**Kick-off: adjustable hand pipette, 2–20 µL**

Our laboratory customers pipette small volumes for hours a day. They want a single-channel air-displacement micropipette, purely hand-powered, that goes into the autoclave in one piece.

**Measuring**
- 2 to 20 µL, set and read in steps of 0.05 µL or finer, with four figures.
- ISO 8655-2: systematic error within ±0.2 µL.
- Once locked, the volume stays within 0.05 µL if the setting control is knocked with 50 N·mm.
- Users can recalibrate by at least ±0.5 µL without tools. Afterwards anyone must see that the factory setting was changed.

**Hand**
- Thumb force up to 10 N for the measuring stroke. Blowing out must feel clearly different, at least 1.5 times as heavy. Nothing may need more than 22 N, including throwing off the tip with the same hand.
- Whole thumb travel up to 15 mm.
- It rests in the hand without being gripped.
- Up to 260 mm long without tip, 30 mm wide at the grip, 100 g.

**Fits**
- Standard 200 µL tips: bore 5.2 mm at the mouth, narrowing 0.07 mm per mm, seated 7 mm deep; collar 7 mm across; 50 mm long. Fitting a tip pushes up with as much as 20 N.
- With tip on, it reaches the bottom of a tube 100 mm deep and 14 mm in bore.

**Care**
- Steam at 121 °C for 20 minutes, assembled; wiping with 70% ethanol; use at 15–40 °C.
- The end that meets vapour comes off for cleaning with one spanner at most, and the setting mechanism stays put.

**Business**
- 50,000 a year, at a works cost under €30.
- We have a tool room, moulding presses, CNC lathes and mills, pad printing and clean assembly. Regular suppliers do grinding, springs, cold forming, die casting, stamping, rubber, film, electronics and fasteners.

The designer's answer:

Heights count from the handle's foot.

**1. The loads are small; the lengths matter**
The thumb brings up to 22 N down the plunger, a tip up to 20 N up the nose, and the tip ejector is designed for 20 N. On the nose's flange that is only 0.6 MPa; the hook, which the thumb's push bends, is still to be worked out. But 0.05 µL is a very short piece of piston travel, so stops and thread decide the design.

**2. Piston: 1.62 mm, stroke 10 mm**
- A 1.2 mm piston would need 18 mm of stroke for 20 µL, over the 15 mm allowed.
- A 2.5 mm piston needs only 4 mm, but each 0.01 mm of error then costs 0.05 µL.
- At 1.62 mm the area is 2.06 mm², and 0.01 mm costs 0.02 µL. With 2.5 mm of blow-out the thumb travels 12.5 mm.

**3. The air cushion stretches**
The stroke sweeps 2.06 × 10 = 20.6 µL. Some 0.5 mL of air lies in nose and tip. A 13 mm column of water stretches it by 0.13%, about 0.7 µL, so roughly 20 µL enters. Small volumes stretch it by relatively more; calibration has to share out that difference.

**4. Two springs tell the thumb where it is**
With G at 73 GPa, Gd⁴/8D³n gives:

| Spring | Rate | Force |
|---|---|---|
| Return, 0.5 mm wire | 0.16 N/mm | 3.7 N at the 20 µL rest, 5.3 N at the first stop, 5.7 N at the end |
| Blow-out, 0.8 mm wire | 1.3 N/mm | 7.2 N preload, 10.5 N at the end |

With an estimated 2 N of friction, and 3 N during blow-out, the thumb feels about 7 N, then 15 N, then 19 N. The first stop is a sprung sleeve held against a shoulder in the frame. After 2.5 mm it lands on a screwed-in stop nut.

**5. A fixed seal on a ground piston**
A seal that moves with the piston would need a long, exact bore in the nose. A fixed one needs only an exact piston. A PTFE bush with a 0.3 mm lip bored 1.55 hugs the piston; at the top of H11, 1.61, it is still tight when new. PTFE creeps in steam, so the leak test must be repeated after autoclaving. An O-ring round the bush is squeezed from 1.0 to 0.8 mm, 20%. The return spring holds both down.

**6. A screw sets the upper stop**
The wheel turns a hollow stainless spindle, M6 × 0.5, with the plunger rod running through it. A nut that cannot turn rises and falls 0.5 mm a turn, and the rod's head rests against it. One turn is 1 µL, so 18 turns cover the range. At 2 µL about 4 mm of thread is still engaged. The nut has a spare turn at each end for calibration. Its tongue has up to 0.4 mm of play in its guide, worth about 0.01 µL.

**7. The counter stands beside the spindle**
Electronics would have to survive steam and would strain the cost, so the readout is mechanical. Rings round the spindle with their faces just behind the window would be 32 mm across, wider than the grip may be. The four 10.6 mm rings therefore run on their own axle, 10.5 mm in front. A 50-tooth gear drives ten teeth on that axle, so each fiftieth of a turn moves the last ring one place: 0.02 µL. Eight-tooth pinions carry to the next ring.

**8. The lock grips the spindle, not the counter**
Friction under the clutch spring keeps an unlocked setting. For the lock, two fingers drop into a 50-tooth ring on the spindle's flat. Tooth gap, finger backing and flat together allow up to about 5° each way, or 0.015 µL. At 50 N·mm the teeth see 50/5.6 = 9 N.

**9. Recalibrating means parting wheel and counter**
A sprung clutch with pointed face teeth joins them. Under label and cover, a fingernail pushes a slider 5 mm forward. It presses the clutch 1.4 mm out of mesh and holds the counter still while the wheel moves the stop. On its way back a latch stops the slider 2 mm short, and its red tail shows through the cap.

**10. The tip has its own key**
A third stage on the plunger would add about 14 N to the 19 N of blow-out, well over 22 N. A separate key drives a pusher, collar and sleeve down 6 mm. The first 1.9 mm is free; the other 4.1 mm frees the tip from its taper.

**11. One tube, with a hook**
Two half shells would split the floor that carries the nose. Instead one moulded handle has a whole 2 mm floor, clamped between shaft and frame. Grip and front panel snap into grooves in its sides. A hook over the forefinger carries the pipette and takes the thumb's push. The ejector sleeve tapers from 12.5 to 7.5 mm to enter the tube.

**12. Materials follow steam, cost follows moulding**
- PP and glass-filled PP: housing, wheel, button and key; PC: window.
- PPS-GF40: frame, bridge, nut and stops, which must keep their lengths.
- PPSU and PEEK: small teeth and the two sliders.
- PVDF: shaft, in the vapour.
- Stainless steel: spindle, rods and springs.

At 50,000 a year tools should pay for themselves, which the costing has to show. The cost aim puts thread, stops, guide and posts into one moulded frame, and leaves grinding to the piston alone.

**Making**
- Housing, controls, frame, counter and nose: injection moulding, with draft, even walls, and gates where 0.6 mm is free. Cores for M11 and M19 threads unscrew.
- Travelling nut: moulded plain, then tapped; the thread is too fine to mould.
- Spindle: turned, thread and collar in one chucking, then the flat milled.
- Plunger rod, pusher, counter axle: cold-formed wire, knurled where pressed.
- Piston: centreless ground; its holder is moulded over it.
- Seal: turned from PTFE rod.
- Label: die-cut film.
- Springs: coiled to our sizes.

**Bought**
O-ring 2.5 × 1, dowel 1 × 24, three thread-forming screws, tips.

**Assembly**
1. From below into the frame: rod, blow-out sleeve, spring, stop nut.
2. From above: nut, spindle, dowel, axle with the lowest ring, then pinions and rings in turn.
3. Ejector spring, pusher, bridge, two screws; lock ring and counter gear.
4. Slide the works into the handle. Snap on the grip, then the panel with lock slider and window.
5. Press key and collar on the pusher.
6. Load the shaft with seal, O-ring, seal sleeve, spring and piston; screw it in through the collar.
7. Clutch spring and clutch, held down by a tube over the spindle; calibration slider, cap and screw. Draw out the tube; fit wheel, button and its cap.
8. Screw on the ejector sleeve, leak-test, weigh, calibrate; fit label and cover.

**Check against the brief**

| Target | Verdict |
|---|---|
| 2–20 µL in steps of 0.05 µL | Met: 0.02 µL |
| Four figures | Four rings with ten ticks each; the figures' print is still to be laid out |
| ±0.2 µL | To be tested by weighing |
| Locked within 0.05 µL | Met on paper: 0.015 µL each way, so 0.03 µL from end to end, 0.04 µL with the nut's play |
| Recalibration ±0.5 µL, visible | Met if the first calibration uses under half of the 1 µL spare each way; a red flag shows the change |
| 10 N, 1.5 times, 22 N | About 7 N, twice, 19 N; friction to be tested |
| Tip ejection under 22 N | About 14 N estimated for a tip fitted with 15 N, 17 N after 20 N, as only the tip's share of 9 N grows in proportion and the key's spring and friction stay at 5 N; to be tested |
| Travel 15 mm | Met: 12.5 mm |
| Rests in the hand | Hook provided; comfort to be tested |
| 260 mm, 30 mm | Met: 233 mm, 26 mm |
| 100 g | 80 g estimated; to be weighed |
| Tip fit, 20 N | 0.04 mm press at 7 mm; whether 20 N seats the tip that deep is to be worked out from its wall, then tried. The flange bears on 34 mm², 0.6 MPa |
| Tube 100 deep, 14 bore | Met: 11.3 mm across at the tube's mouth |
| Steam, ethanol | Materials chosen for both; cycles to be tested |
| Use at 15–40 °C | Not shown yet: work out how far heat shifts the stops, and weigh at both ends |
| Cleaning | Met: sleeve by hand, shaft by its hexagon; arms over the bridge keep the works in |
| €30 | Not costed; served by the moulded frame, the mechanical counter and the single ground part |

**Trade-offs I accept**
- The long nose and large tip hold much air, so dense liquids read low.
- The pusher stands 8.9 mm off the axis and pushes the sleeve from one side. Whether the sleeve then jams on the shaft stays open until the pusher's bending is worked out.
- The wheel can be pushed 0.2 mm past its click and may stay there until the first autoclaving.

design.py (build123d, millimetres) builds the pieces and their assembly, and ends with product, the parts list, where each made piece names the folder of its shop programs. Its other words: bodies: what moves as one, the first standing still; joins: how the copies of a body hold; joints: a tree, each at 0 in the pose drawn; stops: copies that meet at the end of a range; couples: gears, screws, belts and cables; followers: pushed along until they touch; springs: their two ends; order: each copy with the way it comes from, and how far; show: about six seconds of the product at work; stands: false if it is held, hung or bolted down; prop: only held or worked on; pushed: stays until it is moved on; limbs: a latch, tab or flap that bends as part of its piece; yearly: how many are made in a year; spec: the ratings, loads, sizes and flows of such a product; turn: leaves its place by turning; tolerances: datums, sizes and fits that matter, by piece. Part 1 of 2:

FILE: design.py
"""Adjustable single-channel micropipette, 2 to 20 microlitres, set to 20 and locked, with a tip on."""
from functools import cache
from math import acos, cos, hypot, pi, radians, sin, tan

from build123d import *


# Heights (_H) count from the handle's foot. The display faces -y, the finger hook +y.
FOOT = 143
DRAFT = 0.6
SLOPE = tan(radians(DRAFT))
SHUT_OFF = 3  # lean of the edges along which a mould's halves shut on each other
GATE_ROOM, SNAP_ROOM = 0.6, 0.2  # over a gate's vestige, and for the wheel's barbs to click in
PLAY = 0.2  # across a running fit
TIGHT, KNURLED = 0.08, 0.02  # across a press fit, and one of a hard plastic on a knurl
SEAM = 0.1
WALL = 1.4
BARB, BARB_L, ARM_T, ARM_W = 0.4, 1.4, 0.9, 4.5

# Metering: 1 microlitre a turn
PISTON_D, PISTON_L, PISTON_BED, KEY_GROOVE_D, KEY_GROOVE_L = 1.62, 50, 8, 1.4, 0.8  # it sweeps 3 % over, as the air cushion stretches
STROKE, BLOW_OUT, LEAD, TURNS = 10, 2.5, 0.5, 18
SETTING, OVER = LEAD * TURNS, LEAD  # a spare turn at each end leaves room to calibrate
STEPS = 50  # of 0.02 microlitres in a turn; lock, clutch and counter drive have a tooth for each
EJECT, UNLOCK, FLAGGED, CALIBRATE, DECLUTCH = 6, 2.5, 2, 5, 1.4

# Housing; rows are (height, half width, front, back)
HALF_W, HOOK_Y = 13, 38.5
HANDLE_ROWS = [(0, 13, 13, 13), (13, 13, 15.2, 13.4), (26, 13, 17.2, 14.5), (39, 13, 18.4, 19), (52, 13, 19, 26),
               (65, 13, 19, 33), (78, 13, 19, 37), (91, 13, 19, HOOK_Y), (104, 13, 19, HOOK_Y)]
PANEL_ROWS = [(24, 11.8, 15.4, 12), (37, 12.2, 17.4, 12), (50, 12.4, 18.5, 12), (63, 12.4, 19, 12), (76, 12.4, 19, 12), (89, 12.3, 18.8, 12)]
HOOK_HOLE, HOOK_HOLE_H = [(10.3, 0), (10.3, 19), (7.6, 30.5), (3.2, 35.3)], 92
CAP_ROWS = [(92, 13, 19, HOOK_Y + 0.2), (104, 12.1, 18, HOOK_Y - 0.7)]
CAP_TOP = [(-12, 100.8), (8, 103.2), (30, 104.2), (40, 101.6)]
# The grip's sections run from a point on its rim to its crest: (y, height, y, height)
GRIP_ROWS = [(0, 6, 13.1, 6), (0, 21, 13.5, 21), (0, 36, 13.7, 36), (0, 51, 13.7, 51), (0, 65, 13.5, 65), (0, 77, 13.1, 77),
             (0.5, 87, 13.2, 85), (2, 94, 14.2, 90.5), (6, 98.5, 16.3, 93.8), (12, 100, 19.3, 95.4), (19, 100, 22.7, 95.6),
             (25, 100, 26.3, 94.6), (29.5, 100, 30, 92.4), (33.5, 100, 33.5, 90.2), (36, 100, 36, 89.6), (37.7, 100, 37.7, 90.6)]
# Edges of the white strip and hook band, seen from the side: control points (y, height)
STRIP_FRONT, STRIP_BACK = -9.6, 2.5
FRONT_EDGE = [(-19, 25.3), (-11.5, 32), (STRIP_FRONT, 35), (STRIP_FRONT, 52)]
TOP_EDGE = [(STRIP_FRONT, 90), (STRIP_FRONT, 99.5), (-8, 100.5), (5, 102), (28, 102.8), (42, 100.4)]
BACK_EDGE = [(15, 9.6), (5, 12.5), (STRIP_BACK, 20), (STRIP_BACK, 34)]
UNDER_EDGE = [(STRIP_BACK, 89), (STRIP_BACK, 98), (3.5, 99), (12, 99.7), (28, 100.2), (42, 97.9)]
FLOOR_H, FLOOR_T, FLOOR_R, SOCKET_D = 9, 2, 1, 23.2
CHEEK_X, GROOVE_X, GROOVE_Y, GROOVE_W = 9.7, 10.5, -3.5, 3  # at the floor
PANEL_H = 85
UPPER_ARMS_H = 75.85  # they lie on the bridge, and keep the works in the handle while the shaft is out
PANEL_ARMS_H, PANEL_ROOT_Y, GRIP_ARMS_H, GRIP_ROOT_Y = (46, UPPER_ARMS_H), -10.8, (33, UPPER_ARMS_H), 9
DECK_H, CAP_H, CAP_FRONT, RING_D = 101.4, 104, -10.1, 22.6
CAP_UNDER_H, CAP_BARB_Y, CAP_BARB_W, CAP_BARB_H = 100.1, 8, 3, 97.6
LABEL_Y, LABEL_L, LABEL_W, LABEL_T, LABEL_H, COVER_LEG_Y = 23.3, 22, 13, 0.2, 101.1, 20
COVER_CATCH_H, COVER_LEG_T, COVER_LEG_W, COVER_BARB, COVER_SWING, NAIL_W, NAIL_H = 98.1, 0.6, 3, 0.3, 0.8, 5, 101.8
LABEL_SIZE, LABEL_CORNER = (LABEL_W - 2.4, LABEL_L - 0.6), 4.5
CAP_SCREW_Y, CAP_SCREW_H, CAP_BOSS_H = 31.6, 99.2, 98.2
SCREW_D, SCREW_L, SCREW_HEAD, PILOT_D, BOSS_D = 2.2, 6.5, 4.2, 1.8, 4.4
BRIDGE_SCREW_L, BRIDGE_PILOT, HEAD_SINK = 9.5, 2, 1.9

# Display and lock
WINDOW_H, WINDOW_L, WINDOW_W, WINDOW_Y, WINDOW_T = 49.5, 22, 7.6, -18, 1.1
WINDOW_BARB_X, WINDOW_LEDGE_W, WINDOW_ARM_W, WINDOW_ARM_L, WINDOW_ARM_T = 2.7, 1.2, 1.6, 5, 1.1
TRACK_Y, LAND_Y, WINDOW_TOP = -18.4, WINDOW_Y + WINDOW_T, WINDOW_H + WINDOW_L
SLIDER_H, SLIDER_W, SLIDER_L, SLIDER_Y = WINDOW_TOP + SEAM, 8, 8.8, -20.2
THUMB_RIB_R, THUMB_RIB_W, THUMB_RIB_PITCH = 0.5, 4.5, 1.6
NECK_W, NECK_L, SHOE_W, SHOE_T, SHOE_H, SHOE_TOP = 3, 6, 4.6, 1.2, 72.3, 81
PAWL_H, PAWL_T, PAWL_W, PAWL_SLOT, PAWL_FORK, PAWL_END = 74.65, 2.3, 5.6, 2.4, -13.2, -4.5
NUB_X, NUB_Y, RIDGE_H = 3.3, -9.9, PAWL_H + UNLOCK / 2
CLICK, RIDGE_FLAT, RIDGE_SLOPE, LEAF_T, LEAF_W = 0.5, 1.5, tan(radians(35)), 1.2, 3.2
LOCK_D, LOCK_DEPTH, LOCK_GAP, LOCK_FLANK = 12.2, 1, 0.2, 22
LOCK_RING_T, LOCK_HUB_D, LOCK_HUB_T, GUIDE_Y, GUIDE_T = 2.2, 9.8, 3, (-8.8, -6.6), 1.2

# Ejector key, volume wheel and button
KEY_H, KEY_HALF_W, KEY_NOSE, KEY_TOP = 93.2, 12.4, 24, [(11, 100.6), (18, 98.2), (25, 94.4)]
SKIRT_H, SKIRT_HALF_W, SKIRT_FRONT, SKIRT_FLAT, SKIRT_BACK, SKIRT_T, SKIRT_LEAN = 84.5, 10.5, 17.1, -16.8, -7.5, 1.1, 0.3
CHANNEL_W, CHANNEL_Y = 5.4, -15.25
RUNNER_TOP, RUNNER_X = 92.8, 9.7
WHEEL_H, WHEEL_D, WHEEL_TOP_D, WHEEL_L, FLUTES, FLUTE_D, RIBS, RIB_ROOT_D = DECK_H + PLAY + SNAP_ROOM, 20, 15, 12, 12, 2.6, 60, 19.5
BUTTON_H, BUTTON_D, BUTTON_T, STEM_D, STEM_H = 133, 15.2, 3.2, 9.6, 111.3
CAP_D, CAP_T, BEAD_D, STEM_BORE, ROD_SOCKET, WHEEL_FLOOR = 11.4, 1.7, 12, 6.8, 6, 1.2

# Frame and setting mechanism
PLATE_H, PLATE_T, BRIDGE_H, BRIDGE_T, BARREL_D = 39, 2, 70.1, 3.4, 14.3
POSTS, PLATE_FRONT, PLATE_BACK, TOE_X, TOE_Y, TOE_W = [(7.2, 0), (-7.2, 0)], -13, 10.1, 6.4, -12.7, 2.6
PLATE_TOP, BRIDGE_TOP = PLATE_H + PLATE_T, BRIDGE_H + BRIDGE_T
SPINDLE_D, SPINDLE_BORE, SPINDLE_CHAMFER, SPINDLE_H, SPINDLE_TOP = 6, 3.3, 0.4, 54.5, 96.9
FLAT_Y, FLAT_H, CATCH_H, HUB_SLOT_W, HUB_ARM_T = 2.3, BRIDGE_TOP - 2 * PLAY, 86.6, 4.4, 1
WHEEL_FLOOR_H = SPINDLE_TOP + SNAP_ROOM
THRUST_D, THRUST_H, LEDGE_X, LEDGE_W, RELIEF_D, RELIEF_L = 9.6, 68.6, 4.4, 2.4, 5.2, 1.5
ROD_H, ROD_D, ROD_HEAD_D, ROD_HEAD_T = PLATE_H + STROKE, 3, 6.4, 1.5
NUT_H, NUT_D, NUT_FLOOR, NUT_PLAIN, TONGUE_W, TONGUE_Y = ROD_H + ROD_HEAD_T, 8.2, 1.5, 3, 3.2, 8.6
NUT_L = THRUST_H - OVER - NUT_H
COUPLING_D, COUPLING_H, COUPLING_FLANK, HUB_D, HUB_SEAT = 12.5, 96.5, 35, 9, 4.5
CLUTCH_H, CLUTCH_FLOOR, CLUTCH_D, CLUTCH_RIM_H, CLUTCH_SLOPE, DRIVE_H = 82.9, 2, 18.6, 93.9, tan(radians(40)), 91
SLIDE_H, SLIDE_W, SLIDE_T, SLIDE_Y, SLIDE_END, RAIL_W, RIB_X = 98.4, 8, 1.6, 14, 28.2, 0.9, 1.5
NOSE_Y, NOSE_W, NOSE_L, KEEL_LEAD, TAB_Y, TAB_L, TAB_W = 11.5, 3, 2.5, 0.3, 19.8, 3.6, 4
LATCH_Y, LATCH_L, LATCH_T, LATCH_BARB, FLAG_Y, FLAG_W, FLAG_HOLE_D = 27, 8, 1, 0.5, 24.5, 2, 3
SHAFT_THREAD, SHAFT_PITCH, STOP_NUT_H, STOP_NUT_T, SPRING_BORE, FLANGE_T = 11, 0.75, 17, 4.5, 9.4, 1.5
STOP_NUT_TOP = STOP_NUT_H + STOP_NUT_T

# Counter
MODULE, GEAR_TEETH, PINION_TEETH, SHIFT, BACKLASH, PRESSURE = 0.5, 20, 8, 0.3, 0.06, radians(20)
DRIVE_MODULE, DRIVE_TIP_D, DRIVEN_TIP_D = 0.35, 17.9, 4.3
DIGITS = 10  # places on a ring; the fine ring has 0, 2, 4, 6, 8 twice round, and so turns five times to the wheel's once
COUNTER_Y = -DRIVE_MODULE * (STEPS + DIGITS) / 2
RING_PITCH, DRUM_D, DRUM_L, TOOTH_L, TOOTH_GAP = 5, 10.6, 2.6, 1.2, 0.15
RINGS_H = BRIDGE_H - 4 * RING_PITCH - PLAY
DIGIT_TURN = 360 / DIGITS
CORING_R, CORING_D, SPACER_D = 2.6, 1.4, 2.8
PINION_AT = Vector(0, COUNTER_Y) + Vector(MODULE * (GEAR_TEETH + PINION_TEETH) / 2, 0).rotate(Axis.Z, DIGIT_TURN)
PINION_H = RINGS_H + DRUM_L + TOOTH_GAP  # underside of the lowest pinion
AXLE_D, AXLE_BORE, AXLE_H, AXLE_L, PIN_D, PIN_BORE, PIN_L, PIN_H = 2, 2.1, 45, 43, 1, 1.06, 24, 48
GEAR_H, GEAR_HUB_L, GEAR_L = 83.5, 6, 8.9

# Shaft and ejector
CONE_H, CONE_D, CONE_L, CONE_TAPER = -100, 4.75, 10, 0.07  # tip cone 200
TIP_L, TIP_BORE, TIP_COLLAR_D, TIP_COLLAR_L = 50, 5.2, 7, 8  # tip 200
SHAFT_TOP, SHAFT_FLANGE_D, CUP_H, CUP_BORE, SEAT_H, SEAT_D, WAIST_H, AIR_D = 16.5, 13, -22, 6.8, -45, 5.2, -73, 2
FLATS_H, FLATS = -25, 8.5  # a hexagon to turn the shaft by
BUSH_D, BUSH_L, BUSH_FLANGE_D, BUSH_FLANGE_T, BUSH_BORE, BUSH_LAND, BUSH_RELIEF = 2.65, 1.25, 5, 0.8, 1.55, 0.3, 1.7
O_RING_BORE, CORD, GLAND_D = 2.5, 1, 4.25  # squeezed by a fifth, it keeps the seal's lip on the piston
HOLDER_H, HOLDER_FLANGE_H, HOLDER_D, SEAT_FLANGE_D, RETURN_H = -6, 14, 3.8, 6.4, -20
COLLAR_H, COLLAR_TOP, COLLAR_D = -23, FLOOR_H - FLOOR_T - GATE_ROOM, 22.6
SLEEVE_H, SLEEVE_END_D, SLEEVE_BORE, NECK_H, NECK_D = -91.1, 7.5, 5.8, -28.3, 12.5
SLEEVE_THREAD, SLEEVE_PITCH, SPIGOT_L = 19, 1, 5.5
PUSHER_AT, PUSHER_D, PUSHER_H, PUSHER_TOP, PUSHER_BED, EYE_D = (-6.6, -5.9), 2.5, -15, 87.9, 12, 4.4
SOCKET_H, SOCKET_TOP = BRIDGE_TOP + EJECT, PUSHER_TOP + 1.1
SHOULDER_D, SHOULDER_H = 4.4, BRIDGE_H - 1  # the pusher's collar

# Springs: wire, outside diameter, active coils, free length, lower and upper seat
SPRINGS = {"Return spring": (0.5, 6, 22, 58, RETURN_H, HOLDER_FLANGE_H),
           "Blow-out spring": (0.8, 8.6, 6, 21.5, STOP_NUT_TOP, PLATE_H - FLANGE_T),
           "Ejector spring": (0.5, 4, 24, 34, PLATE_TOP, SHOULDER_H),
           "Clutch spring": (0.5, 8, 3, 15, BRIDGE_TOP + LOCK_HUB_T, CLUTCH_H)}

CUT, KEEP = Mode.SUBTRACT, Mode.INTERSECT


def turn(*points, mode=Mode.ADD):
    """Revolves an outline of (diameter, height) about z."""
    with BuildSketch(Plane.XZ) as outline:
        Polygon(*[(d / 2, h) for d, h in points], align=None)
    revolve(outline.sketch, Axis.Z, mode=mode)


def post(d, start, end, *places, taper=DRAFT, mode=Mode.ADD):
    """Round bosses or holes, d across at the start and narrowing toward the end."""
    with BuildSketch(Plane.XY.offset(start)) as ends:
        with Locations(*places or [(0, 0)]):
            Circle(d / 2)
    extrude(ends.sketch, end - start, taper=taper, mode=mode)


def prism(plane, points, start, end, taper=0, mode=Mode.ADD):
    """Extrudes a polygon between two offsets of a plane."""
    with BuildSketch(plane.offset(start)) as outline:
        Polygon(*points, align=None)
    extrude(outline.sketch, end - start, dir=plane.z_dir, taper=taper, mode=mode)


def rectangle(us, vs):
    (left, right), (low, high) = sorted(us), sorted(vs)
    return [(left, low), (right, low), (right, high), (left, high)]


def block(xs, ys, hs, taper=0, mode=Mode.ADD):
    prism(Plane.XY, rectangle(xs, ys), *hs, taper, mode)


def mirrored(points):
    return points + [(-x, y) for x, y in reversed(points)]


def fullness(a, b):
    """The housing's ovals are squarer the longer they are."""
    return 2 + 0.4 * abs(a - b) / min(a, b)


def oval(plane, half, front, back):
    points = []
    for k in range(3, 35):
        c, s = cos(k * pi / 16), sin(k * pi / 16)
        deep = back if s > 0 else front
        n = fullness(half, deep)
        r = (abs(c) ** n + abs(s) ** n) ** (-1 / n)
        points.append(plane.from_local_coords((half * r * c, deep * r * s)))
    return Wire([Edge.make_spline(points, periodic=True, parameters=list(range(33)))])


def body(rows, inset=0):
    return Solid.make_loft([oval(Plane.XY.offset(h), *(size - inset for size in sizes)) for h, *sizes in rows])


def opening(lower, upper, corners, centre):
    """All that lies on one side of the white strip; it widens to both sides, for draft."""
    with BuildLine() as edge:
        Bezier(*lower)
        Line(lower[-1], upper[0])
        Bezier(*upper)
        Polyline(upper[-1], *corners, lower[0])
    wide = edge.wire().scale(1.018, about=centre)
    return Solid.make_loft([Plane.YZ.offset(-30) * wide, Plane.YZ * edge.wire(), Plane.YZ.offset(30) * wide], ruled=True)


@cache
def front_opening():
    return opening(FRONT_EDGE, TOP_EDGE, [(42, 130), (-40, 130), (-40, 25)], (-35, 125))


@cache
def back_opening():
    return opening(BACK_EDGE, UNDER_EDGE, [(60, 97.6), (60, 9.6)], (30, 55))


def widened(size, h):
    """A half size of the handle's inside at height h."""
    return size + SLOPE * (h - FLOOR_H)


def snap_arms(heights, root_y, way):
    """Arms that pass inside the strips, along y in that way, and catch in their grooves."""
    for h in heights:
        x = widened(CHEEK_X, h - ARM_W / 2) - 0.05
        y = GROOVE_Y - way * (widened(GROOVE_W / 2, h - ARM_W / 2) - 0.05)
        outline = [(x - ARM_T - 0.2, root_y), (x, root_y), (x, y), (x + BARB + 0.05, y), (x + BARB + 0.05, y + way * 0.3),
                   (x - 0.1, y + way * BARB_L), (x - ARM_T, y + way * BARB_L)]
        for side in (1, -1):
            prism(Plane.XY, [(side * u, v) for u, v in outline], h - ARM_W / 2, h + ARM_W / 2)


def plate_outline(h):
    """Frame plate and bridge: one outline round posts, pusher and axles, and two ears for the handle's grooves."""
    with BuildSketch(Plane.XY.offset(h)) as outline:
        with BuildLine():
            Polyline(*mirrored([(3, PLATE_FRONT), (9, -8), (9.8, -2), (9.8, 2.2), (4.2, PLATE_BACK)]), close=True)
        make_face()
        fillet(outline.vertices(), 2)
        with Locations((0, GROOVE_Y)):
            Rectangle(2 * widened(GROOVE_X, h) - PLAY, 2 * widened(GROOVE_W / 2, h) - PLAY)
    return outline.sketch


def teeth(count, which, shift, tip_d, module=MODULE):
    """A root circle with involute teeth at the numbered places; a gap lies on +x."""
    pitch = module * count / 2
    base, root, tip = pitch * cos(PRESSURE), pitch + (shift - 1.25) * module, tip_d / 2

    def flank(r, side):
        a = acos(min(base / r, 1))
        half = (module * (pi / 2 + 2 * shift * tan(PRESSURE)) - BACKLASH) / (2 * pitch) + tan(PRESSURE) - PRESSURE - tan(a) + a
        return r * cos(half), side * r * sin(half)

    with BuildSketch() as tooth:
        with BuildLine():
            for side in (1, -1):
                Line((0, 0), flank(base, side))
                ThreePointArc(flank(base, side), flank((base + tip) / 2, side), flank(tip, side))
            Line(flank(tip, 1), flank(tip, -1))
        make_face()
    with BuildSketch() as wheel:
        Circle(root)
        with Locations(*[Rot(0, 0, (k + 0.5) * 360 / count) for k in which]):
            add(tooth.sketch)
    return wheel.sketch


def serration(count, tip_d, depth):
    """Pointed teeth, one of them toward the display."""
    radii = [tip_d / 2 - depth * (k % 2) for k in range(2 * count)]
    return [(r * sin(k * pi / count), -r * cos(k * pi / count)) for k, r in enumerate(radii)]


def gable_rise(d, flank):
    """Half the height of a face tooth on that diameter."""
    return pi * d / STEPS / 4 / tan(radians(flank))


def gables(d, h, flank, way, front):
    """Leaves pointed face teeth about height h, by cutting away what lies above (way 1) or below. front: 1 if the cut face is high toward the display, -1 if it is low."""
    rim = [(x, y, h + front * (-1) ** k * gable_rise(d, flank)) for k, (x, y) in enumerate(serration(STEPS, d, 0))]
    flanks = [Face(Wire.make_polygon([(0, 0, apex), rim[k - 1], rim[k]])) for apex in (h, h + 200 * way) for k in range(len(rim))]
    add(Solid(Shell(flanks)), mode=CUT)


def lead_in(d, h, place=(0, 0)):
    """A chamfer at the lower mouth of a hole."""
    post(d + 0.8, h, h + 0.5, place, taper=40, mode=CUT)


def keyed_hole(d, grow, start, end):
    """A hole for the spindle and its flat."""
    with BuildSketch(Plane.XY.offset(start)) as hole:
        Circle((d + grow) / 2)
        split(bisect_by=Plane.XZ.offset(-FLAT_Y - max(grow, 0) / 2))
    extrude(hole.sketch, end - start, mode=CUT)


def drum(*carries):
    """A counter ring's drum with its ticks. At each of the angles, two teeth and a notch move the next pinion on."""
    top = TOOTH_L + DRUM_L
    post(DRUM_D, TOOTH_L, top)
    for angle in carries:
        pair = Rot(0, 0, angle) * teeth(GEAR_TEETH, (-1, 0), -SHIFT, DRUM_D - 3 * SLOPE * DRUM_L)
        with BuildSketch(Plane.XY.offset(top - TOOTH_L)) as notch:
            with Locations(Rot(0, 0, angle)):
                Polygon((0, 0), (8, -8 * tan(pi / GEAR_TEETH)), (8, 8 * tan(pi / GEAR_TEETH)), align=None)
            add(pair, mode=CUT)
        extrude(notch.sketch, TOOTH_L, dir=(0, 0, 1), mode=CUT)
        extrude(Pos(0, 0, top) * pair, TOOTH_L - SEAM)
    post(2 * CORING_R + CORING_D + PLAY, RING_PITCH - GATE_ROOM, RING_PITCH, taper=0, mode=CUT)  # the next ring's gate runs in this
    post(AXLE_D + 1.6, top, RING_PITCH, taper=0)
    with Locations((0, 0, TOOTH_L)):
        with PolarLocations(DRUM_D / 2, DIGITS):
            Box(0.3, 0.25, DRUM_L, align=(Align.CENTER, Align.CENTER, Align.MIN), mode=CUT)


# ---------------------------------------------------------------- housing

@cache
def handle_blank():
    with BuildPart() as blank:
        add(body(HANDLE_ROWS))
        fillet(blank.faces().sort_by(Axis.Z)[0].edges(), 0.4)
        add([front_opening(), back_opening()], mode=CUT)
    return blank.part


def hook_hole(h, inset=0):
    with BuildSketch(Plane.XY.offset(h)) as hole:
        Polygon(*mirrored(HOOK_HOLE), align=None)
        fillet([corner for corner in hole.vertices() if corner.Y > 0], 6)
        offset(amount=-inset)
    return hole.sketch


@cache
def handle_room():
    """The handle's inside above its floor: two flat cheeks, each with a groove, and the hole in the hook band."""
    with BuildPart() as room:
        for h in (FLOOR_H, CAP_H):
            x, bulge = widened(CHEEK_X, h), 0.14 * (h - FLOOR_H)
            with BuildSketch(Plane.XY.offset(h)):
                Polygon(*mirrored([(x - 5.7, -12.2 - bulge), (x, -6.2 - bulge), (x, widened(5.5, h)), (x - 5.5, widened(10.7, h))]), align=None)
        loft(ruled=True)
        fillet(room.faces().sort_by(Axis.Z)[0].edges(), FLOOR_R)
        for h in (FLOOR_H + 2 * FLOOR_R, CAP_H):  # the grooves end above the floor's round
            with BuildSketch(Plane.XY.offset(h)):
                with Locations((0, GROOVE_Y)):
                    Rectangle(2 * widened(GROOVE_X, h), 2 * widened(GROOVE_W / 2, h))
        loft(ruled=True)
        extrude(hook_hole(HOOK_HOLE_H), CAP_H - HOOK_HOLE_H)
    return room.part


def make_handle():
    with BuildPart() as handle:
        add(handle_blank())
        add(handle_room(), mode=CUT)
        with BuildPart(mode=CUT) as socket:
            post(SOCKET_D + PLAY, 0, FLOOR_H - FLOOR_T)
            fillet(socket.faces().sort_by(Axis.Z)[-1].edges(), FLOOR_R)
        post(SHAFT_THREAD + PLAY, FLOOR_H - FLOOR_T, FLOOR_H, taper=0, mode=CUT)
        post(PUSHER_D + 2 * PLAY, FLOOR_H - FLOOR_T, FLOOR_H, PUSHER_AT, taper=0, mode=CUT)
    return handle.part


@cache
def grip_body(inset=0):
    """The back of the handle, which sweeps into the underside of the hook."""
    sections, half, reach = [], HALF_W - SEAM - inset, HOOK_Y - inset
    for y, h, crest_y, crest_h in GRIP_ROWS[:-1 if inset else None]:
        n, deep = fullness(half, reach), hypot(crest_y - y, crest_h - h) - inset
        plane = Plane((0, y, h), (1, 0, 0), (0, h - crest_h, crest_y - y))
        sections.append(oval(plane, half * (1 - (y / reach) ** n) ** (1 / n), deep, deep))
    return Solid.make_loft(sections)


def make_rear_grip():
    with BuildPart() as grip:
        add(grip_body())
        add(grip_body(WALL), mode=CUT)
        with BuildPart():  # roots of the arms
            for h in GRIP_ARMS_H:
                for side in (1, -1):
                    block((side * (CHEEK_X - PLAY), side * HALF_W), (0, GRIP_ROOT_Y), (h - ARM_W / 2, h + ARM_W / 2))
            add(grip_body(WALL / 2), mode=KEEP)
        add(Pos(0, SEAM) * back_opening(), mode=KEEP)
        with BuildPart():
            snap_arms(GRIP_ARMS_H, GRIP_ROOT_Y, -1)
            post(BOSS_D, CAP_BOSS_H, 88, (0, CAP_SCREW_Y), taper=-DRAFT)
            for x in (RIB_X, -RIB_X):  # they carry the calibration slider
                block((x - 0.5, x + 0.5), (TAB_Y - 3, FLAG_Y + 1), (92, SLIDE_H - SEAM))
            add(grip_body(WALL / 2), mode=KEEP)
        floor = CAP_SCREW_H - SCREW_L - 0.5
        post(PILOT_D, CAP_BOSS_H, floor + 1.2, (0, CAP_SCREW_Y), taper=0, mode=CUT)
        post(PILOT_D, floor + 1.2, floor, (0, CAP_SCREW_Y), taper=25, mode=CUT)
    return grip.part


def window_outline(grow, front):
    """The window's seat: its sides lean in."""
    half, lean = WINDOW_W / 2 + grow, 0.3
    with BuildPart() as seat:
        with BuildSketch(Plane.XZ.offset(-front)):
            with Locations((0, WINDOW_H + WINDOW_L / 2)):
                RectangleRounded(2 * half, WINDOW_L + 2 * grow, 0.8)
        extrude(amount=front - LAND_Y)
        prism(Plane.XY, mirrored([(half, SLIDER_Y), (half, WINDOW_Y), (half - lean, LAND_Y)]), WINDOW_H - 1, WINDOW_TOP + 1, mode=KEEP)
    return seat.part


def make_front_panel():
    land, crest = WINDOW_W / 2, NUB_X - CLICK
    foot = crest + RIDGE_SLOPE * (LEAF_W - RIDGE_FLAT) / 2
    leaf = [(crest, RIDGE_FLAT / 2), (foot, LEAF_W / 2), (crest + LEAF_T, LEAF_W / 2)]
    leaf += [(x, -h) for x, h in reversed(leaf)]
    with BuildPart() as panel:
        add(body(PANEL_ROWS))
        prism(Plane.YZ, [(-25, PANEL_H - 0.6), (25, PANEL_H + 1), (25, CAP_H), (-25, CAP_H)], -20, 20, mode=CUT)
        chamfer(panel.faces().sort_by(Axis.Z)[-1].edges(), 0.6)
        add(body(PANEL_ROWS, WALL), mode=CUT)
        add(Pos(0, -SEAM) * front_opening(), mode=KEEP)
        block((-land, land), (LAND_Y - 0.8, LAND_Y), (WINDOW_H - 1, SKIRT_H - EJECT - SEAM))
        block((-land, land), (LAND_Y, LAND_Y + 2), (WINDOW_H - 1, SKIRT_H - EJECT - SEAM), mode=CUT)
        block((-SHOE_W / 2, SHOE_W / 2), (LAND_Y - 0.8, LAND_Y), (WINDOW_TOP, SHOE_TOP + UNLOCK))
        block((-5, 5), (SLIDER_Y, TRACK_Y), (WINDOW_TOP, SLIDER_H + SLIDER_L + UNLOCK + PLAY), mode=CUT)
        add(window_outline(0.03, SLIDER_Y), mode=CUT)
        block((-(NECK_W + PLAY) / 2, (NECK_W + PLAY) / 2), (SLIDER_Y, LAND_Y + 1), (WINDOW_TOP, SLIDER_H + NECK_L + UNLOCK), mode=CUT)
        for side in (1, -1):
            with BuildSketch(Plane.XZ.offset(-LAND_Y + 0.3)):  # ridged leaves: at either end of its way their flanks press the slider home
                Polygon(*[(side * x, RIDGE_H + h) for x, h in leaf[::side]], align=None)
            extrude(amount=NUB_Y + 1 - LAND_Y, dir=(0, 1, 0), taper=DRAFT)
            x = side * WINDOW_BARB_X  # ledges for the window's barbs
            prism(Plane.XZ, rectangle((x - WINDOW_LEDGE_W / 2, x + WINDOW_LEDGE_W / 2), (WINDOW_H - 2, WINDOW_H - 0.03)), 0.3 - LAND_Y, -LAND_Y - WINDOW_ARM_L, DRAFT)
        with BuildPart():  # lugs under the bridge's toes keep the panel from sliding up
            for side in (1, -1):
                prism(Plane.XZ, rectangle((side * (TOE_X - 0.9), side * (TOE_X + 0.9)), (BRIDGE_H - 2.5, BRIDGE_H - 0.05)), -LAND_Y, -TOE_Y - 0.6, DRAFT)
            add(body(PANEL_ROWS, WALL / 2), mode=KEEP)
        snap_arms(PANEL_ARMS_H, PANEL_ROOT_Y, 1)
    return panel.part


def make_window():
    """Its upper barbs are hooked in first; the lower ones stand on arms, and snap."""
    with BuildPart() as window:
        add(window_outline(0, WINDOW_Y))
        for end, way, catch in ((WINDOW_H, -1, LAND_Y + WINDOW_ARM_L + 0.05), (WINDOW_TOP, 1, LAND_Y + 0.05)):
            hook = [(LAND_Y, 0), (catch, 0), (catch, BARB), (catch + 0.35, BARB), (catch + 1.15, -0.2), (catch + 1.15, -WINDOW_ARM_T), (LAND_Y, -WINDOW_ARM_T)]
            for x in (WINDOW_BARB_X, -WINDOW_BARB_X):
                sides = (x - WINDOW_ARM_W / 2, x + WINDOW_ARM_W / 2)
                with BuildPart():  # it narrows toward its tip
                    prism(Plane.YZ, [(y, end + way * h) for y, h in hook], *sides)
                    prism(Plane.ZX, rectangle((end - 2, end + 2), sides), LAND_Y, catch + BARB_L, SHUT_OFF, KEEP)
        block((-0.15, 0.15), (LAND_Y - 0.15, LAND_Y), (RINGS_H + TOOTH_L, RINGS_H + TOOTH_L + DRUM_L), mode=CUT)  # index for the fine ring
    return window.part


def make_lock_slider():
    low, high, back, bar, root_d = PAWL_H - PAWL_T / 2, PAWL_H + PAWL_T / 2, TRACK_Y - SEAM, LAND_Y + SEAM, LOCK_D + 2 * LOCK_GAP
    with BuildPart() as slider:
        block((-PAWL_W / 2, PAWL_W / 2), (bar, PAWL_END), (low, high))
        block((-PAWL_SLOT / 2, PAWL_SLOT / 2), (PAWL_FORK, 0), (low, high), mode=CUT)  # two fingers pass the counter's axle
        prism(Plane.XY, serration(STEPS, root_d, LOCK_DEPTH), low, high, mode=CUT)
        gables(root_d + PLAY, low + gable_rise(root_d + PLAY, LOCK_FLANK) + 0.05, LOCK_FLANK, -1, 1)
        for side in (1, -1):  # nubs for the panel's leaves
            prism(Plane.XZ, [(side * PAWL_W / 2, PAWL_H - 0.7), (side * NUB_X, PAWL_H), (side * PAWL_W / 2, PAWL_H + 0.7)], -NUB_Y - 0.6, -NUB_Y + 0.6)
        block((-NECK_W / 2, NECK_W / 2), (back - PLAY, bar + PLAY), (SHOE_H, SLIDER_H + NECK_L))
        for end in (SHOE_H, SHOE_TOP):  # a long shoe behind the panel keeps it from cocking
            block((-SHOE_W / 2, SHOE_W / 2), (bar, bar + SHOE_T), (PAWL_H, end), DRAFT)
        with BuildPart() as pad:
            with BuildSketch(Plane.XZ.offset(-back)):
                with Locations((0, SLIDER_H + SLIDER_L / 2)):
                    RectangleRounded(SLIDER_W, SLIDER_L, 1.2)
            extrude(amount=back - SLIDER_Y)
            fillet(pad.faces().sort_by(Axis.Y)[0].edges(), 0.7)
            prism(Plane.YZ, [(back, PAWL_H), (back, PAWL_H + SLIDER_L), (back - SLOPE * SLIDER_L, PAWL_H + SLIDER_L)], -SLIDER_W, SLIDER_W, mode=CUT)  # draft
        with Locations(*[(0, SLIDER_Y + THUMB_RIB_R / 2, SLIDER_H + SLIDER_L / 2 + k * THUMB_RIB_PITCH) for k in (-1, 0, 1)]):  # ribs for the thumb
            Cylinder(THUMB_RIB_R, THUMB_RIB_W, rotation=(0, 90, 0))
    return slider.part


def label_outline(h, grow):
    with BuildSketch(Plane.XY.offset(h)) as outline:
        with Locations((0, LABEL_Y)):
            Rectangle(LABEL_W + grow, LABEL_L + grow)
        fillet(outline.vertices().group_by(Axis.Y)[-1], 6)
        fillet(outline.vertices().group_by(Axis.Y)[0], 1)
    return outline.sketch


def crown():
    """Keeps what lies under the arched top of the hook."""
    with BuildSketch(Plane.YZ) as side:
        with BuildLine():
            Bezier(*CAP_TOP)
            Polyline(CAP_TOP[-1], (CAP_TOP[-1][0], KEY_H), (CAP_TOP[0][0], KEY_H), CAP_TOP[0])
        make_face()
    extrude(side.sketch, 20, both=True, mode=KEEP)


def make_top_cap():
    leg_x, rail, catch = LABEL_W / 2, (SLIDE_W + PLAY) / 2, LATCH_Y - FLAGGED
    slot = (COVER_LEG_Y - COVER_LEG_W / 2 - PLAY, COVER_LEG_Y + COVER_LEG_W / 2 + PLAY + COVER_SWING)
    band = HOOK_HOLE[0][0]
    barb = [(band - SEAM - WALL, CAP_UNDER_H), (band - SEAM - WALL, CAP_BARB_H), (band - SEAM, CAP_BARB_H), (band + BARB, CAP_BARB_H + 2 * BARB), (band + BARB, CAP_UNDER_H)]
    with BuildPart() as cap:
        add(body(CAP_ROWS))
        add(front_opening(), mode=KEEP)
        extrude(hook_hole(CAP_UNDER_H, SEAM), 3)
        crown()
        with BuildPart(mode=KEEP):
            prism(Plane.YZ, [(CAP_FRONT, KEY_H), (CAP_FRONT + 0.15, CAP_H), (45, CAP_H), (45, KEY_H)], -20, 20)
            post(RING_D, KEY_H, CAP_H)
        with BuildPart():
            post(SCREW_HEAD + 2.2, CAP_UNDER_H, CAP_BOSS_H, (0, CAP_SCREW_Y))
            for side in (1, -1):
                for ys in ((LABEL_Y - LABEL_L / 2, slot[0]), (catch, catch + 1)):  # the calibration slider's rails; its latch drops in ahead of the short one
                    block((side * rail, side * (rail + RAIL_W)), ys, (SLIDE_H, CAP_UNDER_H))
                block((side * (leg_x + 0.05), side * (leg_x + 1.2)), slot, (COVER_CATCH_H, CAP_UNDER_H))
        with BuildPart():  # two barbs spread the handle's hook band and catch under it: they hold the cap down over the slider's keel
            for side in (1, -1):
                prism(Plane.XZ, [(side * x, h) for x, h in barb], -CAP_BARB_Y - CAP_BARB_W, -CAP_BARB_Y)
            with BuildPart(mode=CUT):
                add(Pos(0, 0, -SEAM / 2) * handle_blank())
                extrude(hook_hole(HOOK_HOLE_H, SEAM), CAP_H - HOOK_HOLE_H, mode=CUT)
        with BuildPart(mode=CUT):
            post(RING_D - 3, KEY_H, CAP_UNDER_H)
            post(WHEEL_D + 0.6, DECK_H, CAP_H + 1, taper=0)
            post(COUPLING_D + 2 * PLAY, KEY_H, DECK_H, taper=0)
            extrude(label_outline(LABEL_H, PLAY), 3)
            block((-(TAB_W + PLAY) / 2, (TAB_W + PLAY) / 2), (TAB_Y - TAB_L / 2 - CALIBRATE, TAB_Y + TAB_L / 2), (CAP_UNDER_H - 1, LABEL_H))
            block((-FLAG_W / 2, FLAG_W / 2), (FLAG_Y - FLAGGED / 2, FLAG_Y + FLAGGED / 2), (CAP_UNDER_H - 1, LABEL_H))  # the flag's window
            for side in (1, -1):  # for the cover's legs, and for the pin with which the maker resets the latch
                block((side * (rail - 0.5), side * (leg_x + 0.05)), slot, (CAP_UNDER_H - 1, LABEL_H))
            post(SCREW_HEAD + PLAY, CAP_SCREW_H, LABEL_H, (0, CAP_SCREW_Y), taper=0)
            post(SCREW_D + PLAY, CAP_BOSS_H, CAP_SCREW_H, (0, CAP_SCREW_Y), taper=0)
    return cap.part


def make_label():
    with BuildPart() as label:
        with BuildSketch():
            RectangleRounded(*LABEL_SIZE, LABEL_CORNER)
            with Locations((0, FLAG_Y - LABEL_Y)):
                Circle(FLAG_HOLE_D / 2, mode=CUT)
        extrude(amount=LABEL_T)
    return label.part


def make_label_cover():
    x, under, catch, start, end = LABEL_W / 2, LABEL_H + LABEL_T, COVER_CATCH_H, LABEL_Y - LABEL_L / 2, LABEL_Y + LABEL_L / 2
    with BuildPart() as cover:
        extrude(label_outline(under, 0), CAP_H - LABEL_H)
        crown()
        prism(Plane.YZ, [(end - 2.4, under), (end - 2.4, NAIL_H), (end - 1.2, NAIL_H), (end - 1.2, CAP_H), (end, CAP_H), (end, under)], -NAIL_W / 2, NAIL_W / 2, mode=CUT)  # for a fingernail
        block((-x, x), (start, start - PLAY / 2 + GATE_ROOM), (under, CAP_H), mode=CUT)  # room for its gate, and to tip up about its front edge
        # The barbs slope both ways, so that the cover comes off without a tool
        leg = [(x - COVER_LEG_T, under), (x, under), (x, catch), (x + COVER_BARB, catch - 0.2), (x + COVER_BARB, catch - 0.35), (x - 0.15, catch - 1), (x - COVER_LEG_T, catch - 1)]
        with BuildPart():  # the legs narrow toward their tips
            for side in (1, -1):
                prism(Plane.XZ, [(side * u, h) for u, h in leg], -end, -start)
            block((-LABEL_W, LABEL_W), (COVER_LEG_Y - COVER_LEG_W / 2, COVER_LEG_Y + COVER_LEG_W / 2), (under, catch - 2), SHUT_OFF, KEEP)
    return cover.part


def key_hood(inset):
    with BuildPart() as hood:
        add(body([(KEY_H - inset, KEY_HALF_W, KEY_NOSE, 12), (CAP_H, KEY_HALF_W - 1.2, KEY_NOSE - 1.2, 12)], inset))
        with BuildSketch(Plane.YZ):
            with BuildLine():
                top = ThreePointArc(*[(r, h - inset) for r, h in KEY_TOP])
                Polyline(top @ 1, (KEY_TOP[-1][0], SKIRT_H), (0, SKIRT_H), (0, KEY_TOP[0][1] - inset), top @ 0)
            make_face()
        revolve(axis=Axis.Z, mode=KEEP)
    return hood.part


def skirt(inset, lean):
    return body([(SKIRT_H, SKIRT_HALF_W, SKIRT_FRONT, 10), (CAP_H, SKIRT_HALF_W + lean, SKIRT_FRONT + lean, 10)], inset)


def channel(grow, taper):
    """Cuts the channel in the front of the key's skirt."""
    with BuildSketch(Plane.XY.offset(SKIRT_H)) as outline:
        Polygon(*mirrored([(CHANNEL_W / 2 + grow + 0.6, SKIRT_FLAT - 1), (CHANNEL_W / 2 + grow, CHANNEL_Y + grow)]), align=None)
    extrude(outline.sketch, CAP_H - SKIRT_H, dir=(0, 0, 1), taper=taper, mode=CUT)


def key_back():
    """What the top cap leaves no room for."""
    with BuildPart() as back:
        block((-30, 30), (CAP_FRONT - PLAY, 15), (RUNNER_TOP, CAP_H), -SHUT_OFF)
        post(RING_D + 2 * PLAY, RUNNER_TOP, CAP_H, taper=-SHUT_OFF)
    return back.part


def make_ejector_key():
    x, y = PUSHER_AT
    cheek, deep, half = (widened(size, RUNNER_TOP - EJECT) - SEAM for size in (CHEEK_X, GROOVE_X, GROOVE_W / 2))
    runner = [(SKIRT_HALF_W - 2, SKIRT_BACK - 1), (RUNNER_X - 0.2, SKIRT_BACK - 1), (cheek, SKIRT_BACK), (cheek, GROOVE_Y - half), (deep, GROOVE_Y - half),
              (deep, GROOVE_Y + half), (RUNNER_X, GROOVE_Y + half), (SKIRT_HALF_W - 2.2, GROOVE_Y - half)]
    with BuildPart() as key:
        add(key_hood(0))
        fillet(key.faces().sort_by(Axis.Z)[0].edges(), 0.6)
        add(key_hood(WALL), mode=CUT)
        with BuildPart():
            add(skirt(0, SKIRT_LEAN))
            prism(Plane.YZ, [(SKIRT_FLAT, SKIRT_H), (SKIRT_FLAT - SKIRT_LEAN, CAP_H), (-KEY_NOSE, CAP_H), (-KEY_NOSE, SKIRT_H)], -HALF_W, HALF_W, mode=CUT)
            block((-HALF_W, HALF_W), (SKIRT_BACK - 0.5, HALF_W), (SKIRT_H, CAP_H), mode=CUT)
            with BuildPart(mode=CUT):
                add(skirt(SKIRT_T, -SKIRT_LEAN))
                channel(SKIRT_T - PLAY, -DRAFT)
            channel(0, DRAFT)  # the lock slider's shoe passes here
            with BuildSketch(Plane.XY.offset(CAP_H)):  # a rib carries the thumb's load from hood and skirt down the socket
                Polygon((x - 2.3, y), (x - 2.3, y - 3.8), (x - 1, y - 6), (x + 0.6, y - 6), (x + 0.6, y), align=None)
            extrude(amount=CAP_H - SOCKET_H, dir=(0, 0, -1), taper=DRAFT)
            turn((0, SOCKET_H), (2 * KEY_TOP[1][0], SOCKET_H), *[(2 * r, h - WALL / 2) for r, h in KEY_TOP[1::-1]], (0, KEY_TOP[0][1]), mode=KEEP)
        with BuildSketch(Plane.XY.offset(RUNNER_TOP)):  # runners in the handle's grooves keep it from tipping and swivelling
            Polygon(*runner, align=None)
            mirror(about=Plane.YZ)
        extrude(amount=RUNNER_TOP - SKIRT_H, dir=(0, 0, -1), taper=DRAFT)
        add(key_back(), mode=CUT)
        post(CLUTCH_D + 0.9, CAP_H, SOCKET_TOP, mode=CUT)
        post(EYE_D + 0.3, SOCKET_TOP, SOCKET_H, PUSHER_AT)
        post(PUSHER_D - KNURLED, SOCKET_H, PUSHER_TOP, PUSHER_AT, taper=0, mode=CUT)
    return key.part


# ---------------------------------------------------------------- plunger and volume setting

def make_button():
    length, under = BUTTON_H - STEM_H, BUTTON_H - STEM_H - BUTTON_T
    with BuildPart() as button:
        post(BUTTON_D, under, length, taper=0)
        fillet(button.edges().group_by(Axis.Z)[-1], 1.8)
        fillet(button.edges().group_by(Axis.Z)[0], 0.8)
        post(STEM_D, under, 0)
        turn((0, length), (CAP_D, length), (CAP_D, length - 0.6), (BEAD_D, length - 0.9), (BEAD_D, length - CAP_T), (0, length - CAP_T), mode=CUT)
        post(STEM_BORE, length - CAP_T, ROD_SOCKET + WALL, mode=CUT)
        post(ROD_D - TIGHT, 0, ROD_SOCKET, taper=0, mode=CUT)
    return button.part


def make_button_cap():
    with BuildPart() as cap:
        turn((0, 0), (CAP_D - PLAY, 0), (BEAD_D, 0.5), (BEAD_D, CAP_T - 0.9), (CAP_D - SEAM, CAP_T - 0.55), (CAP_D - SEAM, CAP_T), (0, CAP_T))
    return cap.part


def barb_wedge():
    """Keeps the width of the slot in the wheel's floor, which narrows down the arms to their barbs."""
    block((-HUB_D, HUB_D), (-HUB_SLOT_W / 2, HUB_SLOT_W / 2), (WHEEL_FLOOR_H + WHEEL_FLOOR - WHEEL_H, CATCH_H - WHEEL_H - 2), SHUT_OFF, KEEP)


def barb_window():
    """The way through the wheel's floor for the steel that forms its barbs."""
    with BuildPart() as window:
        post(SPINDLE_D, CATCH_H - WHEEL_H, 0, taper=-DRAFT)
        barb_wedge()
    return window.part


def make_volume_wheel():
    floor, teeth_h, catch, bore = WHEEL_FLOOR_H - WHEEL_H, COUPLING_H - WHEEL_H, CATCH_H - WHEEL_H, STEM_D + PLAY
    hub, arm_d = floor - HUB_SEAT, SPINDLE_D + 2 * HUB_ARM_T
    with BuildPart() as wheel:
        with BuildSketch(Plane.XZ) as side:
            with BuildLine():
                ThreePointArc((WHEEL_D / 2, 0), (WHEEL_D / 2 - 0.8, 6.5), (WHEEL_TOP_D / 2, WHEEL_L))
                Polyline((WHEEL_TOP_D / 2, WHEEL_L), (0, WHEEL_L), (0, 0), (WHEEL_D / 2, 0))
            make_face()
            fillet(side.vertices().group_by(Axis.Y)[-1].sort_by(Axis.X)[-1], 1.4)
        revolve(axis=Axis.Z)
        with BuildPart(mode=Mode.PRIVATE) as flute:
            Cylinder(FLUTE_D / 2, WHEEL_L, align=(Align.CENTER, Align.CENTER, Align.MIN))
            Sphere(FLUTE_D / 2)
        with Locations((0, 0, 3.4)):
            with PolarLocations(WHEEL_D / 2 + 0.6, FLUTES):
                add(flute.part, rotation=(0, -14, 0), mode=CUT)
        prism(Plane.XY, serration(RIBS, RIB_ROOT_D + 1, 0.5), -1, WHEEL_L + 1, mode=KEEP)  # a band of fine ribs round the foot
        turn((COUPLING_D, 0), (WHEEL_D - 3, 0), (WHEEL_D - 5, 6), (COUPLING_D + 0.2, 6), mode=CUT)
        with BuildPart():
            post(COUPLING_D, 0, teeth_h - 1)
            gables(COUPLING_D + 1, teeth_h, COUPLING_FLANK, -1, -1)
        post(HUB_D, floor, hub)
        post(bore + 0.2, WHEEL_L, floor + WHEEL_FLOOR, mode=CUT)
        keyed_hole(SPINDLE_D, -TIGHT / 2, hub, floor)
        with BuildPart():  # two barbs catch in the spindle's groove, and hold the wheel down against the clutch spring
            turn((SPINDLE_D, hub), (arm_d, hub), (arm_d - 0.2, catch - 1.3), (SPINDLE_D + 0.1, catch - 1.3), (RELIEF_D + 0.05, catch - 0.3), (RELIEF_D + 0.05, catch), (SPINDLE_D, catch))
            barb_wedge()
        add(barb_window(), mode=CUT)
    return wheel.part


def make_spindle():
    under, over, length, catch = (h - SPINDLE_H for h in (THRUST_H, BRIDGE_H, SPINDLE_TOP, CATCH_H))
    end_d = SPINDLE_D - 2 * SPINDLE_CHAMFER
    with BuildPart() as spindle:
        turn((SPINDLE_BORE, 0), (end_d, 0), (SPINDLE_D, SPINDLE_CHAMFER), (SPINDLE_D, under), (THRUST_D, under), (THRUST_D, over), (SPINDLE_D, over),
             (SPINDLE_D, length - SPINDLE_CHAMFER), (end_d, length), (SPINDLE_BORE, length))
        for top in (under, catch):  # the thread's relief, and the groove for the wheel's barbs
            turn((RELIEF_D, top - RELIEF_L), (SPINDLE_D, top - RELIEF_L), (SPINDLE_D, top), (RELIEF_D, top), mode=CUT)
        block((-SPINDLE_D, SPINDLE_D), (FLAT_Y, SPINDLE_D), (FLAT_H - SPINDLE_H, length), mode=CUT)
    return spindle.part


def make_travelling_nut(tapped=True):
    length, core = NUT_L, SPINDLE_D - LEAD
    with BuildPart() as nut:
        post(NUT_D, length, 0)
        block((-TONGUE_W / 2, TONGUE_W / 2), (3.5, TONGUE_Y), (length - 3, length))
        post(core - 0.2, length, NUT_FLOOR + 0.6, mode=CUT)
        post(ROD_D + PLAY, 0, length, taper=0, mode=CUT)
        if tapped:
            turn((0, length), (SPINDLE_D, length), (SPINDLE_D, NUT_PLAIN), (core, NUT_PLAIN), (core, NUT_FLOOR + 0.7), (0, NUT_FLOOR + 0.7 - 0.3 * core), mode=CUT)
    return nut.part


ROD_L = STEM_H + ROD_SOCKET - ROD_H
ROD_PROFILE = [(0, 0), (ROD_HEAD_D - 0.5, 0), (ROD_HEAD_D, 0.25), (ROD_HEAD_D, ROD_HEAD_T - 0.25), (ROD_HEAD_D - 0.5, ROD_HEAD_T), (ROD_D, ROD_HEAD_T),
               (ROD_D, ROD_L - 0.4), (ROD_D - 0.5, ROD_L), (0, ROD_L)]


def make_plunger_rod():
    with BuildPart() as rod:
        turn(*ROD_PROFILE)
    return rod.part


def make_frame():
    gap = TONGUE_W / 2 - 0.05  # at the plate; draft opens it to a running fit at the tongue
    with BuildPart() as frame:
        extrude(plate_outline(PLATE_H), PLATE_T)
        post(BARREL_D, PLATE_H, FLOOR_H)
        post(BOSS_D, BRIDGE_H, PLATE_TOP, *POSTS, taper=-DRAFT)
        with BuildSketch(Plane.XY.offset(PLATE_TOP)):  # walls that brace the posts and guide the nut's tongue
            Polygon((gap, 5.8), (3.4, 5.8), (6.2, 0.8), (8.3, 1.3), (3.8, 9), (gap, 9), align=None)
            mirror(about=Plane.YZ)
        extrude(amount=BRIDGE_H - PLATE_TOP, taper=DRAFT)
        with BuildSketch(Plane.XY.offset(PLATE_TOP)):  # ribs whose ends back the spindle's collar when the wheel is pushed on
            with Locations((LEDGE_X - SLOPE * (THRUST_H - PLATE_TOP), 0)):
                Rectangle(2, LEDGE_W + 2 * SLOPE * (THRUST_H - PLATE_TOP), align=(Align.MIN, Align.CENTER))
            mirror(about=Plane.YZ)
        extrude(amount=THRUST_H - SEAM - PLATE_TOP, taper=DRAFT)
        post(AXLE_D + 2.4, PLATE_TOP, RINGS_H - GATE_ROOM, (0, COUNTER_Y))  # the axle stands on the floor of its bore, and the fine ring runs clear
        post(PIN_D + 2.2, PLATE_TOP, PINION_H, PINION_AT)
        turn((0, FLOOR_H), (SHAFT_THREAD, FLOOR_H), (SHAFT_THREAD, STOP_NUT_TOP), (SPRING_BORE + 0.4, STOP_NUT_TOP), (SPRING_BORE, PLATE_H),
             (ROD_HEAD_D + 0.4, PLATE_H), (ROD_HEAD_D + 0.4, PLATE_TOP), (0, PLATE_TOP), mode=CUT)
        post(BRIDGE_PILOT, BRIDGE_H, BRIDGE_TOP - HEAD_SINK - BRIDGE_SCREW_L - 0.5, *POSTS, mode=CUT)
        post(AXLE_BORE, AXLE_H, RINGS_H, (0, COUNTER_Y), taper=0, mode=CUT)
        post(PIN_D + KNURLED, PIN_H, PINION_H, PINION_AT, taper=0, mode=CUT)
        post(PUSHER_D + PLAY, PLATE_H, PLATE_TOP, PUSHER_AT, taper=0, mode=CUT)
    return frame.part

def make_bridge():
    landing, spacer, cheek, finger = SKIRT_H - EJECT, PINION_H + 3 * RING_PITCH + PLAY, PAWL_SLOT / 2 - 0.15, PAWL_W / 2 + 0.15
    with BuildPart() as bridge:
        extrude(plate_outline(BRIDGE_H), BRIDGE_T)
        with BuildSketch(Plane.XY.offset(BRIDGE_H)):  # two toes reach over the front panel's lugs
            SlotCenterPoint((TOE_X, COUNTER_Y), (TOE_X, TOE_Y), TOE_W)
            mirror(about=Plane.YZ)
        extrude(amount=BRIDGE_T)
        post(TOE_W - PLAY, BRIDGE_TOP, landing, (TOE_X, TOE_Y))  # the key's skirt lands on this, and its rib on the other toe
        with BuildSketch(Plane.XY.offset(BRIDGE_TOP)):  # three cheeks back the lock's fingers
            for x, width in ((-finger - GUIDE_T, GUIDE_T), (-cheek, 2 * cheek), (finger, GUIDE_T)):
                with Locations((x, GUIDE_Y[0])):
                    Rectangle(width, GUIDE_Y[1] - GUIDE_Y[0], align=Align.MIN)
        extrude(amount=PAWL_T + UNLOCK / 2, taper=DRAFT)
        with BuildSketch(Plane.XY.offset(BRIDGE_TOP)):  # a stay backs the axle up to its gear
            with Locations((0, PLATE_FRONT)):
                Rectangle(2 * cheek, COUNTER_Y - PLATE_FRONT - 0.7, align=(Align.CENTER, Align.MIN))
        extrude(amount=GEAR_H - 0.5 - BRIDGE_TOP, taper=DRAFT)
        post(SPACER_D, BRIDGE_H, spacer, PINION_AT)  # keeps the pinions down
        with BuildSketch(Plane.XY.offset(BRIDGE_TOP - HEAD_SINK)):
            SlotCenterPoint((POSTS[0][0] + 2, 0), POSTS[0], SCREW_HEAD + PLAY)
            mirror(about=Plane.YZ)
        extrude(amount=HEAD_SINK, mode=CUT)
        post(SCREW_D + PLAY, BRIDGE_H, BRIDGE_TOP, *POSTS, taper=0, mode=CUT)
        post(SPINDLE_D + SEAM, BRIDGE_H, BRIDGE_TOP, taper=0, mode=CUT)
        for d, low, high, place in ((AXLE_BORE, BRIDGE_H, GEAR_H, (0, COUNTER_Y)), (PIN_BORE, spacer, PIN_H + PIN_L + PLAY, PINION_AT), (PUSHER_D + PLAY, BRIDGE_H, BRIDGE_TOP, PUSHER_AT)):
            post(d, low, high, place, taper=0, mode=CUT)
            lead_in(d, low, place)
    return bridge.part


def make_lock_ring():
    """Its teeth and the pawl's end in gables, which turn it to the nearest step as the lock shuts."""
    with BuildPart() as ring:
        prism(Plane.XY, serration(STEPS, LOCK_D, LOCK_DEPTH), 0, LOCK_RING_T + PLAY)
        gables(LOCK_D + 1, LOCK_RING_T - gable_rise(LOCK_D, LOCK_FLANK), LOCK_FLANK, 1, 1)
        post(LOCK_HUB_D, 0, LOCK_HUB_T, taper=0)
        keyed_hole(SPINDLE_D, SEAM, 0, LOCK_HUB_T)
    return ring.part


KEEL_Y = NOSE_Y - CALIBRATE
KEEL_H = COUPLING_H - gable_rise(2 * KEEL_Y, COUPLING_FLANK) - DECLUTCH


def make_clutch():
    """A cone on top for the calibration slider runs up into the face teeth that the wheel drives; the counter's drive gear hangs below."""
    gear, rim, edge, sleeve_d = DRIVE_H - CLUTCH_H, CLUTCH_RIM_H - CLUTCH_H, KEEL_H - KEEL_LEAD - CLUTCH_H, HUB_D + 2.4
    top = edge + CLUTCH_SLOPE * (CLUTCH_D - HUB_D) / 2
    with BuildPart() as clutch:
        turn((0, rim), (CLUTCH_D - 0.4, rim), (CLUTCH_D, rim + 0.4), (CLUTCH_D, edge), (HUB_D, top), (0, top))
        gables(CLUTCH_D + 1, COUPLING_H - CLUTCH_H, COUPLING_FLANK, 1, -1)
        extrude(Pos(0, 0, gear) * teeth(STEPS, range(STEPS), -SHIFT, DRIVE_TIP_D, DRIVE_MODULE), rim - gear)
        post(DRIVE_TIP_D - 3.7, gear, rim, mode=CUT)
        post(sleeve_d, rim, 0)
        post(HUB_D + PLAY, top, CLUTCH_FLOOR, mode=CUT)
        post(SPINDLE_D + SEAM, 0, CLUTCH_FLOOR, taper=0, mode=CUT)
    return clutch.part
